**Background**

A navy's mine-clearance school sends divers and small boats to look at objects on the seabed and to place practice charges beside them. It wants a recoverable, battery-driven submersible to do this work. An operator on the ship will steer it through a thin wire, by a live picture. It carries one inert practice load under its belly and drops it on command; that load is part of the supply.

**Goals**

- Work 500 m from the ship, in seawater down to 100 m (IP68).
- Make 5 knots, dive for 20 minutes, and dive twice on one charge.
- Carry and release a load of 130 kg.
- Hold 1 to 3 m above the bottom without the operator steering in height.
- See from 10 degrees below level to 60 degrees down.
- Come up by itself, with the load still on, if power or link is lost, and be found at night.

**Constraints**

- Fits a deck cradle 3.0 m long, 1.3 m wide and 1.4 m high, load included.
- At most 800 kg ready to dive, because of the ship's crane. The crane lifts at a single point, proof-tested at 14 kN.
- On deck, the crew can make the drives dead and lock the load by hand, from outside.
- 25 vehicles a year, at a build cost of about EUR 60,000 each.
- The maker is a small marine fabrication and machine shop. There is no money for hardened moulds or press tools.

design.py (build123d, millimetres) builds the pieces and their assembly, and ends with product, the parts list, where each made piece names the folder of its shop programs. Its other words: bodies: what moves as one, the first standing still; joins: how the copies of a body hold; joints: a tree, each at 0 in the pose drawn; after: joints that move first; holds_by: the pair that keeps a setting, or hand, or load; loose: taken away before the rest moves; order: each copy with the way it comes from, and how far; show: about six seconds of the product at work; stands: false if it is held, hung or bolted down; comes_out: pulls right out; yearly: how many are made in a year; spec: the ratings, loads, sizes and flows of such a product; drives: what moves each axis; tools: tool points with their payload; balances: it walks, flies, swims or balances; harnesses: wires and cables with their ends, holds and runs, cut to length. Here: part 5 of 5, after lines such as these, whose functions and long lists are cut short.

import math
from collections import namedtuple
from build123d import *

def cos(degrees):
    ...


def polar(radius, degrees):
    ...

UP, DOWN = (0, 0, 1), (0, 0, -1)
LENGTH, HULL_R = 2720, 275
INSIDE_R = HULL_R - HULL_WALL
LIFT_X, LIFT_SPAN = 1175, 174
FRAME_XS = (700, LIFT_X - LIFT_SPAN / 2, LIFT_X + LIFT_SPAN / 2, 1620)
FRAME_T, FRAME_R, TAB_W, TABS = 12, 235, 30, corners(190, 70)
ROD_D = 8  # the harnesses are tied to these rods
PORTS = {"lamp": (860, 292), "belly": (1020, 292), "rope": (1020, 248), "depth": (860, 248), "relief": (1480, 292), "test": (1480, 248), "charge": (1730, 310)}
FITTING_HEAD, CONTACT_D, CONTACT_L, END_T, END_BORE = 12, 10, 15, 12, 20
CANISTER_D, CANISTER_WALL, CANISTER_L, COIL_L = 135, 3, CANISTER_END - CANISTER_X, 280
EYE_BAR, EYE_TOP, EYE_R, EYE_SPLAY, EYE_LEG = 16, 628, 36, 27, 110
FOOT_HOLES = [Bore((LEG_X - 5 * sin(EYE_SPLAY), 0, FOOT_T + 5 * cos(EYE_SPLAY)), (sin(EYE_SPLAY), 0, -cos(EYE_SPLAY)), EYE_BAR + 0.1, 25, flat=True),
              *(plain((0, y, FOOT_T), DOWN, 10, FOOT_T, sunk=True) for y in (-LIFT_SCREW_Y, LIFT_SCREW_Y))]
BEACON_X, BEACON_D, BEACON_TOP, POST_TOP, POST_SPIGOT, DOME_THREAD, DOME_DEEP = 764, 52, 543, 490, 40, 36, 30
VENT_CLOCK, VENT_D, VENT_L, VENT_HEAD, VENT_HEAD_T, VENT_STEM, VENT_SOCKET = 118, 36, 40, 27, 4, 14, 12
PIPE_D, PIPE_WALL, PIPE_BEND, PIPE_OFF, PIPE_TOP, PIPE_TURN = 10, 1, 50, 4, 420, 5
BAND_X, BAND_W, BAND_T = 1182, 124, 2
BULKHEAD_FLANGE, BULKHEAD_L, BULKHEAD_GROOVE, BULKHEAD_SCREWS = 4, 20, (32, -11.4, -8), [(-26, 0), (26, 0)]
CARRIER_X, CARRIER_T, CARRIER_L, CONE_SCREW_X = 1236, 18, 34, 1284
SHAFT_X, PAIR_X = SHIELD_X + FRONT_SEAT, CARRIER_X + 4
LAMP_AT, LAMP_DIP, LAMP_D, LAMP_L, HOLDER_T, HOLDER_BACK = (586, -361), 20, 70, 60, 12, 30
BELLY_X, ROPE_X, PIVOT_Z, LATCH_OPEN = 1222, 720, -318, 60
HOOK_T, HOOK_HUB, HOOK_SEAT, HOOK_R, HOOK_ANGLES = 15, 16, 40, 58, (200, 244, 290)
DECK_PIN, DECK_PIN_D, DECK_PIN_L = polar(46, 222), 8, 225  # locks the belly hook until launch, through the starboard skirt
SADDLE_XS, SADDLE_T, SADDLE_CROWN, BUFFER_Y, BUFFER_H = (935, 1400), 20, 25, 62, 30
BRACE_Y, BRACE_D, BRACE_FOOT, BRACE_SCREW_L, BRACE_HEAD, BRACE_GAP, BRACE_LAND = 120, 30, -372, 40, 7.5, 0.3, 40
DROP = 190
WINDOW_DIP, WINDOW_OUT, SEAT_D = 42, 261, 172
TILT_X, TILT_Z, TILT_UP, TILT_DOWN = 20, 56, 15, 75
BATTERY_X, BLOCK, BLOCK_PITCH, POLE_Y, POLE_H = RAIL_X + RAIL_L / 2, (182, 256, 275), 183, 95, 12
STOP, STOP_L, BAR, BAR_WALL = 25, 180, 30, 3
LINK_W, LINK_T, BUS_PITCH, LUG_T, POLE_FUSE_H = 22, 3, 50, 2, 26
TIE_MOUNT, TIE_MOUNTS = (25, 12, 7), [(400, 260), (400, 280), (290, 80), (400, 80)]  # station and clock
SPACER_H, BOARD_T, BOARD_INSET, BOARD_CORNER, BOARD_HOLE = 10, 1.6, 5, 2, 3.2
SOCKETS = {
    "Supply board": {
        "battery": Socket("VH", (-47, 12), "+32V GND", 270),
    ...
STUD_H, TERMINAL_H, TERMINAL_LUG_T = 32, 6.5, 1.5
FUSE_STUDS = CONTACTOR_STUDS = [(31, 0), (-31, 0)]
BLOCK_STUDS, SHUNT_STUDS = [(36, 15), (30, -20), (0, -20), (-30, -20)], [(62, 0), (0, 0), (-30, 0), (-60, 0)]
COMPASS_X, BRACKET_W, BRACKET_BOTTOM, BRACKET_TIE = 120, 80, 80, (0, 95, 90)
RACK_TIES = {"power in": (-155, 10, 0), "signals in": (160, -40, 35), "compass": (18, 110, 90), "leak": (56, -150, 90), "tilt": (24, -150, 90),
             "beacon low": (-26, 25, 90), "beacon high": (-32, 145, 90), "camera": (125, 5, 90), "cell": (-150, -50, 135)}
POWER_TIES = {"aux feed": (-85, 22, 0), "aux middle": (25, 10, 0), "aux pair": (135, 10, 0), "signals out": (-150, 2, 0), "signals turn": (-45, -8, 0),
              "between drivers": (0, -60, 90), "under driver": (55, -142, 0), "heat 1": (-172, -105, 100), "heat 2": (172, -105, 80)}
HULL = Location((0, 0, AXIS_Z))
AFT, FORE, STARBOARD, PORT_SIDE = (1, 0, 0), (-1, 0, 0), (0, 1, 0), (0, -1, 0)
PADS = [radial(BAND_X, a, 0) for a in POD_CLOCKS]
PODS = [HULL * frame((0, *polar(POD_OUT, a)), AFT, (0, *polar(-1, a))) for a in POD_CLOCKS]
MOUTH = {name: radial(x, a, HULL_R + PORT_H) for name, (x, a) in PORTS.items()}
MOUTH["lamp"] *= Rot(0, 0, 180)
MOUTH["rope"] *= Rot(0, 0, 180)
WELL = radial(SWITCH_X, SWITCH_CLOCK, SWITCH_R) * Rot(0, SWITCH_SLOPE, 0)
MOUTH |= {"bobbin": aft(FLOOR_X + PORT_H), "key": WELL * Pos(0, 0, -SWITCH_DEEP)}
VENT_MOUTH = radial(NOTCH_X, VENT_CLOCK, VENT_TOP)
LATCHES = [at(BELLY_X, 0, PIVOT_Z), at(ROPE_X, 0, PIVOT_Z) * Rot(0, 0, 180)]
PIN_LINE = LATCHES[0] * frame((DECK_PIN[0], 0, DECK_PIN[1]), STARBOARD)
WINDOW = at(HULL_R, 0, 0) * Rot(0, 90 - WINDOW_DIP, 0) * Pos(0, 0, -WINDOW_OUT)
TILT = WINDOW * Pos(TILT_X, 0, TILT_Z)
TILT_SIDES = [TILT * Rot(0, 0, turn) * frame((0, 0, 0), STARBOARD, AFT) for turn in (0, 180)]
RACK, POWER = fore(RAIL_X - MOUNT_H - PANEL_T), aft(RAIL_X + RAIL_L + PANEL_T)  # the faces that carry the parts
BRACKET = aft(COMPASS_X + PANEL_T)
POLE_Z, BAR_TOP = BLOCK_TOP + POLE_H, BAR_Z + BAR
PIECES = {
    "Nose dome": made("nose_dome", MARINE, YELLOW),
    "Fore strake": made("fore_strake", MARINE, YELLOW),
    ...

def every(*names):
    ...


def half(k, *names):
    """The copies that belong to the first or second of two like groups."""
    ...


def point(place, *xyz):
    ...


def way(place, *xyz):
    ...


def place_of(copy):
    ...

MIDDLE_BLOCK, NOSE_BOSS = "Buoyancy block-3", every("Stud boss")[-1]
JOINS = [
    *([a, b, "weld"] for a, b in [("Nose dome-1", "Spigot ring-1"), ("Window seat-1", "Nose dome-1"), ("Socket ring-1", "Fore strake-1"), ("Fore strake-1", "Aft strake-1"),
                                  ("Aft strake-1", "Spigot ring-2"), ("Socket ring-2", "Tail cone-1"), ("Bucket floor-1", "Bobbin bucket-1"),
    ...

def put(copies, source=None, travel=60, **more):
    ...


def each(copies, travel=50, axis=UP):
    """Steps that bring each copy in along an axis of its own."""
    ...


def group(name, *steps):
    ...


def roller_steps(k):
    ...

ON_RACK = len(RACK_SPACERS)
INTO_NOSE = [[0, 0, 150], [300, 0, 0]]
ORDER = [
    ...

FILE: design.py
    # battery
    group("battery", put("Battery tray-1"), *each(every("Battery stop", "Bar rod", "Battery"), 330), *each(every("Battery pad", "Battery bar", "Bar washer", "Bar nut", "Battery link", "Pole fuse", "Pole washer", "Pole screw", "Pole cap"))),
    put("@battery", FORE, 1150), put(every("Tray screw")[::3], path=[[0, 0, 100], [-400, 0, 0]]), put(every("Tray screw")[1:3], path=[[0, 0, 100], [400, 0, 0]]),
    # panels
    group("power panel", put("Power panel-1"), *each(every("Heat block", "Gap pad", "Main fuse", "Contactor", "Fuse block", "Shunt", "Unit screw")
          + every("Spacer")[ON_RACK:] + every("Driver board", "Power terminal") + every("Board screw")[ON_RACK:] + every("Bus link", "Bus washer", "Bus screw")
          + every("Lug washer", "Lug screw", "Terminal washer", "Terminal screw"), 90)),  # these go in with the leads' lugs
    put("@power panel", AFT, 300), *each(half(2, "Panel screw") + every("Rubber mount"), 300),
    group("rack", put("Rack panel-1"), *each(every("Spacer")[:ON_RACK]
          + every("Supply board", "Control board", "Link board") + every("Board screw")[:ON_RACK] + every("Reserve battery", "Reserve screw", "Desiccant"), 80)),
    put("@rack", FORE, 300), *each(half(1, "Panel screw"), 300), *each(every("Beacon lamp", "Recombiner")),
    group("dome", put("Beacon dome-1"), put("Beacon seal-1", DOWN)), put("@dome", UP, 80),
    # tail
    group("bucket", put("Bobbin bucket-1"), put("Bucket floor-1", FORE)),
    group("tail", put("Tail cone-1"), put("Socket ring-2", FORE), put("@bucket", AFT, 480), *each(every("Switch well")),
          *each(every("Top fin", "Bottom fin", "Side fin"), 280, (0, 1, 0)), *each(every("Port seal")[len(PORTS):] + every("Bobbin socket", "Key switch"), 480),
          put("Port nut-8", FORE, 600), put("Port nut-9", path=[way(WELL, 0, 0, -100), [-300, 0, 0]]),
          put("Fairlead-1", UP), *each(every("Fairlead washer", "Fairlead screw", "Fairlead nut", "Fairlead eyelet", "Fairlead bell"))),
    put("Hull seal-3", AFT), put("Hull seal-4", AFT), put("@tail", AFT, 150), *each(half(2, "Hull screw", "Screw plug")),
    # nose
    *(group(f"cheek {k}", put(f"Tilt cheek-{k}"), *each([f"Tilt bush-{k}"]), put(every(*unit), way(TILT_SIDES[k - 1], *UP)), *each(half(k, "Tilt screw")))
      for k, unit in ((1, ("Tilt gearmotor", "Tilt output")), (2, ("Tilt sensor", "Tilt sensor shaft")))),
    group("camera", put("Camera cradle-1"), *each(every("Trunnion", "Camera")), put("@cheek 1", STARBOARD), put("@cheek 2", PORT_SIDE), *each(every("Cradle screw"), 70)),
    group("nose", put("Nose dome-1"), put(NOSE_BOSS, path=INTO_NOSE), put("Compass bracket-1", AFT, 400), put("Spigot ring-1", AFT), *each(every("Window seat", "Window", "Window seal", "Window ring"), axis=DOWN), *each(every("Window screw")),
          *(put(copies, path=[way(WINDOW, 0, 0, 200), [500, 0, 0]]) for copies in ("@camera", every("Cheek screw"))), *each(every("Compass", "Compass screw"), 480),
          put(half(2, "Tie mount"), path=[[0, 0, -150], [400, 0, 0]]), put([*half(1, "Tie mount"), "Leak probe-2"], path=INTO_NOSE), put("Hull seal-1", AFT), put("Hull seal-2", AFT)),
    put("@nose", FORE, 150), *each(half(1, "Hull screw", "Screw plug")),
    # top
    put(MIDDLE_BLOCK, UP, 230), group("fairing", put("Fairing-1"), put([block for block in every("Buoyancy block") if block != MIDDLE_BLOCK], DOWN, 280)),
    put("@fairing", UP, 320), *each(every("Fairing screw", "Deck plate")),
    group("eye", put("Lifting eye-1"), *each(every("Eye foot"), axis=FOOT_HOLES[0].along)), put("@eye", UP), *each(every("Eye screw"), 160),
    # skirts, bobbin, rope and load; each hook is run open while its lug is lifted into the gate
    group("rope", put("Rope sinker-1"), *each([*half(2, "Suspension lug", "Suspension screw"), *every("Sinker plate", "Sinker screw")], 80), *roller_steps(2),
          put("Guide rope-1", in_place="wound"), put(every("Rope lashing"), in_place="tied")),
    put("@rope", DOWN, 150),
    put("Skirt-1", path=[[0, -10, 0], [0, 0, -260]]), put("Starboard skirt-1", path=[[0, 10, 0], [0, 0, -260]]),
    group("bow", put("Port bow-1"), put("Starboard bow-1", STARBOARD)), put("@bow", FORE, 750), *each(every("Skirt washer", "Skirt screw", "Bonding screw"), 60),
    group("bobbin front", put("Canister end-1"), put("Bobbin plug-1", FORE)),
    group("bobbin", put("Bobbin canister-1"), put("Wire coil-1", AFT, 350), put("@bobbin front", FORE), put("Canister mouth-1", AFT)),
    put("@bobbin", AFT, 440), *each(every("Bobbin cover", "Cover screw")),
    group("load", put("Dummy load-1"), *each(every("Core plug"), axis=DOWN), put("Load strap-1", AFT, 550), *each(every("Strap screw") + half(1, "Suspension lug", "Suspension screw"), 80),
          *roller_steps(1)),
    put("@load", DOWN, 150), put("Deck pin-1", STARBOARD, DECK_PIN_L + 10),
]


# ---- Wiring
# Rails: 32 V 110 A from the battery through pole fuse, battery plug, main fuse and contactor; 12 V 5 A from the supply board, with 1 A fuses to link
#   board and camera and to sensors and beacon; 5 V on the control, link and driver boards; the 12 V reserve battery backs the rope latch and its timer,
#   which switches the beacon over to that battery once it has dropped the rope.
# Charging, 15 A: from the charging socket through a 20 A tap, with the key off and the vent plug out. The charger runs only while it blows 170 litres of air
#   a minute in at the test port, low and aft; they rise past the cells and leave by the crown and the beacon post, and thin a full overcharge's gas to 1%.
#   The charger's hose, in the vent plug's place, leads them through a flow switch that cuts the charger off when none come out.
# Motors, 50 A each and 100 A for under a second: a current-limited driver board behind a 60 A fuse, by the motor leads, the bulkhead pair and the pod leads,
#   which carry the thermistor and the pod's leak probe too.
# Latches, 2.5 A each and 3.5 A at the peak, with their switches: control board bridges, by the power loom (belly) and the signal loom (rope), then a wet cable.
# Tilt motor, potentiometer, limit switches and the nose's leak probe: control board, by the tilt harness. Camera and tether: link board.
# Searchlight, 4.7 A: supply board, by the power loom and a wet cable. Compass (by its own cable from the nose), depth, leak, shunt and beacon: control board.
# Stop: the key switch drops the contactor; console stop, leak or lost link take RUN from both drivers.
def plug(board, socket, k=1, **more):
    return {"board": f"{board} board-{k}", "ref": f"J{list(SOCKETS[f'{board} board']).index(socket) + 1}", **more}


def end(copy, by, spot, out, row=None, **more):
    place = place_of(copy)
    return {"on": copy, "by": by, "at": point(place, *spot), "out": way(place, *out), **({"row": way(place, *row)} if row else {}), **more}


def lug(copy, spot, heading, height=STUD_H):
    return end(copy, "ring M8", (*spot, height), (*polar(1, heading), 0), UP)


def terminal(k, name, heading):
    return plug("Driver", name, k) | end(f"Driver board-{k}", "ring M5", (*SOCKETS["Driver board"][name].at, BOARD_T + TERMINAL_H), (*polar(1, heading), 0), UP)


def stem(copy, by="lead", reach=36):
    return end(copy, by, (0, 0, -reach), DOWN, (1, 0, 0))


def panel_ties(*names, lift=4):
    holds = {}
    for name in names:
        copy, face, (x, y, turn) = ("Rack panel-1", RACK, RACK_TIES[name]) if name in RACK_TIES else ("Power panel-1", POWER, POWER_TIES[name])
        holds[name] = {"tie": copy, "at": point(face, x, y, lift), "along": way(face, *polar(1, turn), 0)}
    return holds


def rod_ties(k, stations, rise):
    return {f"x{x}": {"tie": f"Harness rod-{k}", "at": point(HULL, x, (2 * k - 3) * (FRAME_R - ROD_D - 1), rise), "along": AFT} for x in stations}


def mount_tie(k, lift):
    return {"tie": f"Tie mount-{k}", "at": point(place_of(f"Tie mount-{k}"), 0, 0, TIE_MOUNT[2] + lift), "along": AFT}


def along_rod(stations):
    return [step for a, b in zip(stations, stations[1:]) for step in (f"x{a}", abs(b - a) + 1)] + [f"x{stations[-1]}"]

def harness(name, after, ends, runs, holds=None, **conductors):
    return {"name": name, "after": after, "ends": ends, "holds": holds or {}, "runs": runs, **conductors}


def loom(name, ends, runs, holds, **conductors):
    """Laid in the empty hull; what belongs to the panels is tied and plugged once they are in."""
    for item in (*ends.values(), *holds.values()):
        if "board" in item or item.get("on", item.get("tie")) in every("Rack panel", "Power panel", "Fuse block", "Shunt"):
            item["after"] = RACK_IN
    return harness(name, "Leak probe-1", ends, runs, holds, **conductors)


def jumper(name, after, a, b, via, holds=None, cover=None, **conductors):
    return harness(name, after, {"a": a, "b": b}, [{"via": ["a", *via, "b"], **({"cover": cover} if cover else {})}], holds, **conductors)


COLOURS = ("red", "black", "white", "blue", "green", "yellow", "brown", "violet", "grey")


def cores(nets, amps, first=1):
    """Pin to pin; the first two carry the current."""
    return [[net, str(first + k), str(k + 1), COLOURS[k], amps if k < 2 else 0.01] for k, net in enumerate(nets.split())]


def wires(nets, size, amps, a="a", b="b", first=1):
    return [[net, f"{a}.{i}", f"{b}.{j}", f"{size} {colour}", load] for net, i, j, colour, load in cores(nets, amps, first)]


def cable(kind, d, nets, amps, a="a", b="b", first=1):
    return {"kind": kind, "d": d, "from": a, "to": b, "cores": cores(nets, amps, first)}


def heavy_lead(name, a, b, via, net, mm2, amps):
    return jumper(name, POWER_IN, a, b, via, wires=[[net, "a.1", "b.1", f"{mm2} mm2 silicone {'red' if '+' in net else 'black'}", amps]])


def inline(by, spot, first, second):
    """The halves of a plug pair, for the harnesses that leave it forward and aft."""
    return [{"by": by, "at": point(HULL, *spot), "out": out, "row": STARBOARD, "mates": f"{other}.pair"} for out, other in ((FORE, second), (AFT, first))]


def motor_leads(k, name, lengths):
    side = 2 * k - 3
    outer, inner = ("a", "b")[::-side]
    notch = [point(POWER, side * u, v, -3) for u, v in ((205, -28), (192, -16), (216, -32))]
    return loom(
        f"{name} motor leads",
        {outer: terminal(k, outer, 90 - side * 55), inner: terminal(k, inner, 90 - side * 70), "heat": plug("Driver", "thermistor", k),
         "motor": stem(f"Pod socket-{k}", reach=BULKHEAD_L)},
        [[outer, lengths[0], notch[0], f"x{MOTOR_TIES[0]}"], [inner, lengths[1], point(POWER, side * 125, -62, 34), notch[1], f"x{MOTOR_TIES[0]}"],
         ["heat", lengths[2], f"heat {k}", lengths[4], notch[2], f"x{MOTOR_TIES[0]}"],
         {"via": [*along_rod(MOTOR_TIES), lengths[3], point(PADS[k - 1], 20, 0, 222), point(PADS[k - 1], 0, 0, HULL_R), "motor"], "cover": "twisted"}],
        rod_ties(k, MOTOR_TIES, -11) | panel_ties(f"heat {k}", lift=2),
        wires=[["MOTOR_A", "a.1", "motor.1", "10 mm2 silicone orange", 50], ["MOTOR_B", "b.1", "motor.2", "10 mm2 silicone blue", 50],
               ["HEAT", "heat.1", "motor.3", "AWG24 white", 0.01], ["GND", "heat.2", "motor.4", "AWG24 black", 0.01], ["LEAK", "heat.3", "motor.5", "AWG24 green", 0.01]])


def pod_leads(k, name):
    """The motor's and the probe's leads are drawn out through the support, and soldered to the plug before it goes in.
    The starboard motor's leads are crossed, for its propeller of the opposite hand."""
    low, plate, hole = 2 * k - 3, place_of(f"Brush plate-{k}"), BAND_X - CARRIER_X + 6
    cups = [end(f"Pod plug-{k}", "solder", (0, y, -BULKHEAD_L), DOWN, (1, 0, 0), fitted_in_place=True) for y in (0, -10 * low)]
    return [
        jumper(f"{name} pod leads", f"Pod probe-{k}", end(f"Brush plate-{k}", "lead", (48, -low * 13, -18), (0.2, -low, 0), UP), cups[0],
               [125, point(plate, 58, -low * 42, -34), point(plate, 72, -low * 14, hole)],
               wires=[["MOTOR_A", f"a.{k}", "b.1", "10 mm2 silicone orange", 50], ["MOTOR_B", f"a.{3 - k}", "b.2", "10 mm2 silicone blue", 50],
                      ["HEAT", "a.3", "b.3", "AWG24 white", 0.01], ["GND", "a.4", "b.4", "AWG24 black", 0.01]]),
        jumper(f"{name} probe lead", f"Pod probe-{k}", stem(f"Pod probe-{k}", reach=CARRIER_T + 6), cups[1],
               [65, "sleeve", 175, point(plate, 55, low * 55, hole), point(plate, 80, low * 10, hole)],
               {"sleeve": {"tie": f"Tie sleeve-{3 * k - 2}", "at": point(plate, 0, low * 74.5, -30), "along": FORE}}, "twisted",
               wires=[["LEAK", "a.1", "b.5", "AWG24 red", 0.01], ["GND", "a.2", "b.4", "AWG24 black", 0.01]])]


def wet_cable(name, k, far, via, *conductors):
    return jumper(name, "Lamp screw-1", end(f"Penetrator-{k}", "mould", (25, 0, 15), (1, 0, 0)), far, via, cables=[cable(*conductors)])


def from_the_bilge(port, length, tie):
    x, clock = PORTS[port]
    side = [point(HULL, x, math.copysign(y, cos(clock)), z) for y, z in ((130, -203), (200, -120), (222, -30))]
    return {"via": [f"{port} port", length, *side, f"x{LOOM_TIES[tie]}"], "cover": "sleeve"}


def latch_nets(name):
    return SOCKETS["Control board"][name].nets


POWER_IN, RACK_IN = "Panel screw-8", "Panel screw-1"
LOOM_TIES, MOTOR_TIES, BAR_TIES = range(750, 1600, 120), range(1560, 1290, -130), (1010, 1150, 1290, 1390)
LOOM_FORE, LOOM_AFT = f"x{LOOM_TIES[0]}", f"x{LOOM_TIES[-1]}"
TETHER = cable("coax", 1.8, "LINE GND", 0.05)
BATTERY_PAIR = inline("SB175 2", (FRAME_XS[-1], 20, 195), "Battery leads", "Main leads")
# The nose's cables part just inside the joint, and let it stand 400 mm off meanwhile.
TILT_PAIR, CAMERA_PAIR = inline("Micro-Fit 2x5", (520, -24, -150), "Nose harness", "Tilt harness"), inline("JST SM 3", (520, -125, -20), "Camera lead", "Camera cable")
TILT_NETS, CAMERA_CABLE = SOCKETS["Control board"]["tilt"].nets, ("3x0.14 screened robot cable", 3.4, "+12V GND VIDEO", 0.2)
COMPASS_PAIR, COMPASS_CABLE = inline("JST SM 4", (520, -24, 150), "Compass lead", "Compass cable"), ("4x0.14 screened cable", 3.7, SOCKETS["Control board"]["compass"].nets, 0.05)
HARNESSES = [
    harness(
        "Battery leads", "Pole screw-8",
        {"plus": lug("Pole fuse-1", (0, 0), -25, POLE_FUSE_H), "minus": lug("Battery-1", (0, POLE_Y), -40, BLOCK[2] + POLE_H), "pair": BATTERY_PAIR[0]},
        [["plus", 155, "pair"], ["minus", 145, *along_rod(BAR_TIES), 190, "pair"]],
        {f"x{x}": {"tie": "Battery bar-1", "at": point(HULL, x, BAR / 2 + 5.2, BAR_TOP - 10), "along": AFT} for x in BAR_TIES},
        wires=[["GND", "minus.1", "pair.1", "35 mm2 silicone black", 110], ["+32V", "plus.1", "pair.2", "35 mm2 silicone red", 110]]),
    harness(
        "Main leads", POWER_IN,
        {"plus": lug("Main fuse-1", FUSE_STUDS[0], 115), "minus": lug("Shunt-1", SHUNT_STUDS[0], 20), "pair": BATTERY_PAIR[1] | {"after": "Hull seal-4"}},
        [["plus", 200, point(POWER, 90, 185, 85), "pair"], ["minus", 340, point(POWER, 185, 90, 90), point(POWER, 80, 165, 115), "pair"]],
        wires=[["GND", "minus.1", "pair.1", "35 mm2 silicone black", 110], ["+32V", "plus.1", "pair.2", "35 mm2 silicone red", 110]]),
    harness(
        "Charging leads", POWER_IN,
        {"socket": stem("Charging socket-1"), "tap": end("Main fuse-1", "spade 6.3", (12, 0, 26), UP), "return": end("Shunt-1", "spade 6.3", (30, 0, 24), UP)},
        [["socket", 355, point(POWER, 130, 0, 100), "tap"], ["socket", 285, point(POWER, 115, -50, 95), "return"]],
        wires=[["+32V", "socket.1", "tap.1", "4 mm2 silicone red", 15], ["GND", "socket.2", "return.1", "4 mm2 silicone black", 15]]),
    heavy_lead("Port feed", lug("Fuse block-1", BLOCK_STUDS[2], 270), terminal(1, "plus", 90), [95], "+32V", 16, 50),
    heavy_lead("Port return", lug("Shunt-1", SHUNT_STUDS[3], 200), terminal(1, "minus", 80), [110], "GND", 16, 50),
    heavy_lead("Starboard feed", lug("Fuse block-1", BLOCK_STUDS[1], 300), terminal(2, "plus", 100), [190, point(POWER, -28, 24, 50)], "+32V", 16, 50),
    heavy_lead("Starboard return", lug("Shunt-1", SHUNT_STUDS[1], 285), terminal(2, "minus", 95), [65], "GND", 16, 50),
    motor_leads(1, "Port", (155, 270, 70, 285, 180)),
    motor_leads(2, "Starboard", (160, 280, 160, 285, 180)),
    *pod_leads(1, "Port"),
    *pod_leads(2, "Starboard"),
    loom(
        "Power loom",
        {"fuse": lug("Fuse block-1", BLOCK_STUDS[3], 270), "return": lug("Shunt-1", SHUNT_STUDS[2], 290), "supply": plug("Supply", "battery"),
         "lamp": plug("Supply", "lamp"), "belly": plug("Control", "belly"),
         "lamp port": stem("Penetrator-1", "Mini-Fit 2x1"), "belly port": stem("Penetrator-2", "Micro-Fit 2x2")},
        [["fuse", 90, "aux feed", 115, "aux middle", 115, "aux pair"], ["return", 110, "aux pair"],
         {"via": ["aux pair", 125, point(POWER, 205, 4, -3), *along_rod(LOOM_TIES[::-1]), 145, point(RACK, -205, 6, -3), "power in"], "cover": "braid"},
         ["power in", 130, "supply"], ["power in", 100, "lamp"], ["power in", 120, "belly"],
         from_the_bilge("lamp", 380, 0), from_the_bilge("belly", 310, 2)],
        rod_ties(2, LOOM_TIES, 7) | panel_ties("aux feed", "aux middle", "aux pair", lift=3) | panel_ties("power in", lift=5),
        wires=[["+32V", "fuse.1", "supply.1", "AWG16 red", 7], ["GND", "return.1", "supply.2", "AWG16 black", 7],
               ["LAMP+", "lamp.1", "lamp port.1", "AWG18 orange", 4.7], ["LAMP-", "lamp.3", "lamp port.2", "AWG18 brown", 4.7],
               *wires(latch_nets("belly"), "AWG20", 2.5, "belly", "belly port")]),
    loom(
        "Signal loom",
        {"drives": plug("Control", "drives"), "depth": plug("Control", "depth"), "rope": plug("Control", "rope"),
         "link": plug("Link", "tether"), "port": plug("Driver", "control", 1, keyed="by reach"), "starboard": plug("Driver", "control", 2, keyed="by reach"),
         "shunt": end("Shunt-1", "JST XH 2", (-73, 0, 14), (-1, 0, 0), (0, 1, 0)), "bobbin": stem("Bobbin socket-1", "SMA"),
         "depth port": stem("Depth sensor-1", "JST XH 3"), "rope port": stem("Penetrator-3", "Micro-Fit 2x2")},
        [["drives", 135, "signals in"], ["depth", 110, "signals in"], ["rope", 125, "signals in"], ["link", 215, point(RACK, 208, 26, -3), LOOM_FORE],
         ["signals in", 160, point(RACK, 215, 0, -3), *along_rod(LOOM_TIES), 115, point(POWER, -215, 6, -3), "signals out", 110, "signals turn"],
         ["signals turn", 80, "between drivers"], ["between drivers", 145, "port"], ["between drivers", 115, "under driver", 160, "starboard"],
         ["signals out", 165, "shunt"], [LOOM_AFT, 1200, point(POWER, -212, 26, -3), point(HULL, 1950, -60, -200), "bobbin"],
         from_the_bilge("depth", 395, 0), from_the_bilge("rope", 310, 2)],
        rod_ties(1, LOOM_TIES, 8) | panel_ties("signals in", "signals out", "signals turn", "between drivers", "under driver", lift=5),
        wires=[*wires("+12V_AUX GND DEPTH", "AWG24", 0.02, "depth", "depth port"), *wires(latch_nets("rope"), "AWG20", 2.5, "rope", "rope port")],
        cables=[cable("6x0.14 screened cable", 4.2, "AHEAD_P>AHEAD ASTERN_P>ASTERN RUN HEAT_P>HEAT GND LEAK", 0.01, "drives", "port"),
                cable("6x0.14 screened cable", 4.2, "AHEAD_S>AHEAD ASTERN_S>ASTERN RUN HEAT_S>HEAT GND LEAK", 0.01, "drives", "starboard", 7),
                cable("2x0.14 screened cable", 3, "SHUNT+ SHUNT-", 0.01, "drives", "shunt", 13), cable("coax RG179", 2.5, "LINE GND", 0.05, "link", "bobbin")]),
    harness(
        "Key switch", RACK_IN,
        {"tap": end("Main fuse-1", "spade 6.3", (0, 0, 26), UP), "coil": end("Contactor-1", "lead", (0, 20.5, 24), UP, (1, 0, 0)),
         "return": end("Shunt-1", "spade 6.3", (-15, 6, 24), UP), "key": stem("Key switch-1", "JST VH 2", 40)},
        [["tap", 150, point(POWER, 50, 150, 40), "can"], ["return", 180, point(POWER, 60, 115, 60), point(POWER, 40, 150, 36), "can"], ["coil", 40, "can"],
         {"via": ["can", 650, point(HULL, 1850, 0, 40), "key"], "cover": "sleeve"}],
        {"can": {"tie": "Contactor-1", "at": point(place_of("Contactor-1"), 0, 20.5, 60), "along": AFT}},
        wires=[["+32V", "tap.1", "key.1", "AWG20 red", 0.1], ["COIL", "key.2", "coil.1", "AWG20 white", 0.1], ["GND", "coil.2", "return.1", "AWG20 black", 0.1]]),
    jumper("Rack supply", "Desiccant-1", plug("Supply", "control"), plug("Control", "supply"), [115], wires=wires("+12V GND LAMP VOLTS", "AWG18", 4.5)),
    jumper("Rack data", "Desiccant-1", plug("Link", "control"), plug("Control", "link", keyed="by label"), [120], wires=wires("+12V>+12V_LINK GND TX RX FIELD", "AWG22", 0.3)),
    jumper("Reserve lead", "Desiccant-1", plug("Control", "cell"), end("Reserve battery-1", "lead", (-20, 35, 20), (0, 1, 0), (1, 0, 0)),
           [110, "cell", 190, point(RACK, -182, -14, -3)], panel_ties("cell", lift=2), "sleeve", wires=[["GND", "a.1", "b.1", "AWG20 black", 2.5], ["CELL", "a.2", "b.2", "AWG20 red", 2.5]]),
    harness("Compass cable", RACK_IN, {"control": plug("Control", "compass"), "pair": COMPASS_PAIR[1]}, [["control", 160, "compass", 155, "pair"]],
            panel_ties("compass", lift=2), cables=[cable(*COMPASS_CABLE, "control", "pair")]),
    harness("Compass lead", "Leak probe-2", {"pair": COMPASS_PAIR[0], "compass": end("Compass-1", "JST XH 4", (0, -20, 14), (0, -1, 0), (1, 0, 0))},
            [["pair", 620, point(HULL, 420, 80, 60), point(HULL, 400, 200, 110), point(HULL, 446, 80, 228), "aft mount", 111, "fore mount", 290, "bracket", 51, "compass"]],
            {"aft mount": mount_tie(4, 2), "fore mount": mount_tie(3, 2), "bracket": {"tie": "Compass bracket-1", "at": point(BRACKET, *BRACKET_TIE[:2], 2), "along": UP}},
            cables=[cable(*COMPASS_CABLE, "pair", "compass")]),
    jumper("Leak lead", RACK_IN, plug("Control", "leak", keyed="by reach"), end("Leak probe-1", "lead", (0, 0, 16), UP), [60, "leak", 125],
           panel_ties("leak", lift=2), "twisted", wires=wires("LEAK GND", "AWG24", 0.01)),
    jumper("Beacon lead", "Beacon lamp-1", plug("Control", "beacon", keyed="by reach"), stem("Beacon lamp-1", reach=20),
           [55, "beacon low", 125, "beacon high", 370, point(RACK, -32, 180, -10), *(point(HULL, BEACON_X, 2 * PIPE_OFF, z) for z in (INSIDE_R - 10, PIPE_TOP - 15))],
           panel_ties("beacon low", "beacon high", lift=2), "twisted", wires=wires("+12V_BEACON BEACON-", "AWG22", 0.25)),
    harness("Camera cable", RACK_IN, {"link": plug("Link", "camera"), "pair": CAMERA_PAIR[1]}, [["link", 160, "camera", 160, "pair"]],
            panel_ties("camera", lift=2), cables=[cable(*CAMERA_CABLE, "link", "pair")]),
    harness("Camera lead", "Leak probe-2", {"pair": CAMERA_PAIR[0], "camera": end("Camera-1", "lead", (0, 0, 50), UP)},
            [["pair", 640, point(HULL, 400, -190, -60), point(HULL, 400, -150, -180), point(HULL, 448, -80, -225), "mount", 350, "camera"]],
            {"mount": mount_tie(1, 2)}, cables=[cable(*CAMERA_CABLE, "pair", "camera")]),
    harness("Tilt harness", RACK_IN, {"control": plug("Control", "tilt"), "pair": TILT_PAIR[1]}, [{"via": ["control", 60, "tilt", 160, "pair"], "cover": "braid"}],
            panel_ties("tilt", lift=3), wires=wires(TILT_NETS, "AWG24", 0.25, "control", "pair")),
    harness(
        "Nose harness", "Leak probe-2",
        {"pair": TILT_PAIR[0], "motor": end("Tilt gearmotor-1", "JST XH 2", (0, -62, 13), (0, -1, 0), (1, 0, 0)),
         "sensor": end("Tilt sensor-1", "JST XH 5", (0, -31, 9), (0, -1, 0), (1, 0, 0)), "probe": end("Leak probe-2", "lead", (0, 0, 16), UP)},
        [{"via": ["pair", 620, point(HULL, 420, 80, -60), point(HULL, 400, 200, -110), point(HULL, 446, 80, -228), "fork"], "cover": "braid"},
         {"via": ["fork", 305, "motor"], "cover": "twisted"}, {"via": ["fork", 340, "sensor"], "cover": "braid"}, {"via": ["fork", 130, point(HULL, 375, 25, -205), "probe"], "cover": "twisted"}],
        {"fork": mount_tie(2, 3)},
        wires=[*wires("TILT_A TILT_B", "AWG24", 0.25, "pair", "motor"), *wires("+5V TILT GND TILT_TOP TILT_BOTTOM", "AWG24", 0.01, "pair", "sensor", 3),
               *wires("LEAK GND", "AWG24", 0.01, "pair", "probe", 8)]),
    wet_cable("Searchlight cable", 1, end("Searchlight-1", "mould", (12, 0, LAMP_L - 8), (1, 0, 0)), [270], "2x1.0 cable", 6.4, "LAMP+ LAMP-", 4.7),
    *(wet_cable(f"{name.capitalize()} latch cable", k + 1, end(f"Latch actuator-{k}", "mould", (-30.5, 0, 112), (-1, 0, 0)), via, "4x0.5 cable", 6, latch_nets(name), 2.5)
      for k, name, via in ((1, "belly", [160]), (2, "rope", [270, point(HULL, SADDLE_XS[0], BRACE_D - BRACE_Y, -292)]))),
    jumper("Tether tail", "@bobbin front", end("Bobbin plug-1", "mould", (0, 0, END_T + 12), UP), end("Wire coil-1", "lead", (50, 0, COIL_L), (-0.6, 0, 1)), [65], cables=[TETHER]),
    # The wire's free end is drawn out through the canister's mouth, and spliced to the ship's lead astern.
    jumper("Tether to the ship", "@bobbin", end("Wire coil-1", "lead", (20, 0, 40), (-0.3, 0, -1)), {"by": "splice", "at": point(HULL, LENGTH + 10, 0, 0), "along": AFT},
           [140], cables=[TETHER]),
]

TURNING = ("Propeller shaft", "Motor armature", "Front bearing inner", "Thrust bearing inner", "Shaft nut", "Seal rotor", "Seal clip", "Wet bearing inner",
           "Hub washer", "Drive pin", "Propeller washer", "Propeller nut")
HANGER = ("Suspension lug", "Lug roller", "Roller pin", "Roller washer", "Split pin", "Suspension screw")

product = {
    "name": "PAP 104 wire-guided submersible",
    "yearly": 25,
    "pieces": PIECES,
    "bodies": {
        "hull": ["Aft strake-1"],
        "port rotor": [*half(1, *TURNING), "Port propeller-1"],
        "starboard rotor": [*half(2, *TURNING), "Starboard propeller-1"],
        "belly hook": half(1, "Latch hook", "Latch output", "Latch clip"),
        "rope hook": half(2, "Latch hook", "Latch output", "Latch clip"),
        "camera": every("Camera cradle", "Camera", "Trunnion", "Cradle screw", "Tilt output", "Tilt sensor shaft"),
        "load": every("Dummy load", "Core plug", "Load strap", "Strap screw") + half(1, *HANGER),
        "rope": every("Rope sinker", "Sinker plate", "Sinker screw", "Guide rope", "Rope lashing") + half(2, *HANGER),
        "deck pin": every("Deck pin"),
    },
    "joins": JOINS,
    "joints": [
        *({"name": f"{side} propeller", "type": "hinge", "on": "hull", "moves": f"{side} rotor", "at": point(pod, 0, 0, PAIR_X + 15), "axis": AFT}
          for side, pod in zip(("port", "starboard"), PODS)),
        *({"name": f"{name} latch", "type": "hinge", "on": "hull", "moves": f"{name} hook", "at": point(latch, 0, 0, 0), "axis": way(latch, *STARBOARD), "range": [0, LATCH_OPEN]}
          for name, latch in zip(("belly", "rope"), LATCHES)),
        {"name": "deck pin", "type": "slide", "on": "hull", "moves": "deck pin", "at": point(PIN_LINE, 0, 0, 0), "axis": STARBOARD, "range": [0, DECK_PIN_L + 10], "loose": True},
        {"name": "camera tilt", "type": "hinge", "on": "hull", "moves": "camera", "at": point(TILT, 0, 0, 0), "axis": STARBOARD, "range": [WINDOW_DIP - TILT_DOWN, WINDOW_DIP + TILT_UP]},
        *({"name": f"{body} release", "type": "slide", "on": "hull", "moves": body, "at": point(LATCHES[k - 1], 0, 0, -HOOK_SEAT), "axis": DOWN, "range": [0, DROP],
           "after": {latch: LATCH_OPEN}, "comes_out": True, "holds_by": "load"}  # each falls free when its hook opens, guided only in the gate
          for k, body, latch in ((1, "load", "belly latch"), (2, "rope", "rope latch"))),
    ],
    "drives": [
        *({"joint": f"{side} propeller", "by": half(k, "Motor stator", "Motor armature"), "rated": 13.5, "peak": 27, "speed": 6000} for k, side in ((1, "port"), (2, "starboard"))),
        *({"joint": f"{name} latch", "by": half(k, "Latch actuator", "Latch output"), "rated": 30, "peak": 42, "speed": 24, "brake": True} for k, name in ((1, "belly"), (2, "rope"))),
        {"joint": "camera tilt", "by": ["Tilt gearmotor-1", "Tilt output-1"], "rated": 1.5, "peak": 2.5, "speed": 20, "brake": True},
    ],
    "tools": [{"on": "Latch fork-1", "at": point(LATCHES[0], 0, 0, 0), "payload_kg": 130}],
    "balances": True,  # it swims
    "stands": False,  # out of the water it hangs by its eye
    "harnesses": HARNESSES,
    "order": ORDER,
    "show": [
        {"move": {"deck pin": DECK_PIN_L + 10}, "seconds": 0.5},
        {"move": {"port propeller": -1440, "starboard propeller": 1440, "camera tilt": 30}, "seconds": 1.5, "steady": True},
        {"light": True, "seconds": 0.3},
        {"move": {"port propeller": -2160, "starboard propeller": 720, "camera tilt": 0}, "seconds": 1.5},
        {"move": {"belly latch": 42, "camera tilt": -25}, "seconds": 1.8},
        {"move": {"load release": DROP}, "seconds": 0.6},
        {"move": {"rope latch": 42, "port propeller": -1440, "starboard propeller": 0}, "seconds": 1.8},
        {"move": {"rope release": DROP, "port propeller": -1080, "starboard propeller": -360}, "seconds": 0.6},
    ],
    "spec": {
        "size": [LENGTH, 1150, 1280],
        "grams": 700000,
        "volts": 32, "watts": 3400, "ip": 68, "run_hours": 0.33,
        "loads": [{"on": "Lifting eye-1", "newtons": 14000, "way": UP, "at": point(HULL, LIFT_X, 0, EYE_TOP - EYE_BAR)}],  # proof load
        "flows": [{"of": "air", "bar": 0.1, "in": point(MOUTH["test"], 0, 0, -42), "out": point(VENT_MOUTH, 0, 0, VENT_SOCKET + 2 - VENT_L), "bore": PIPE_D - 2 * PIPE_WALL}],  # charging purge
    },
}
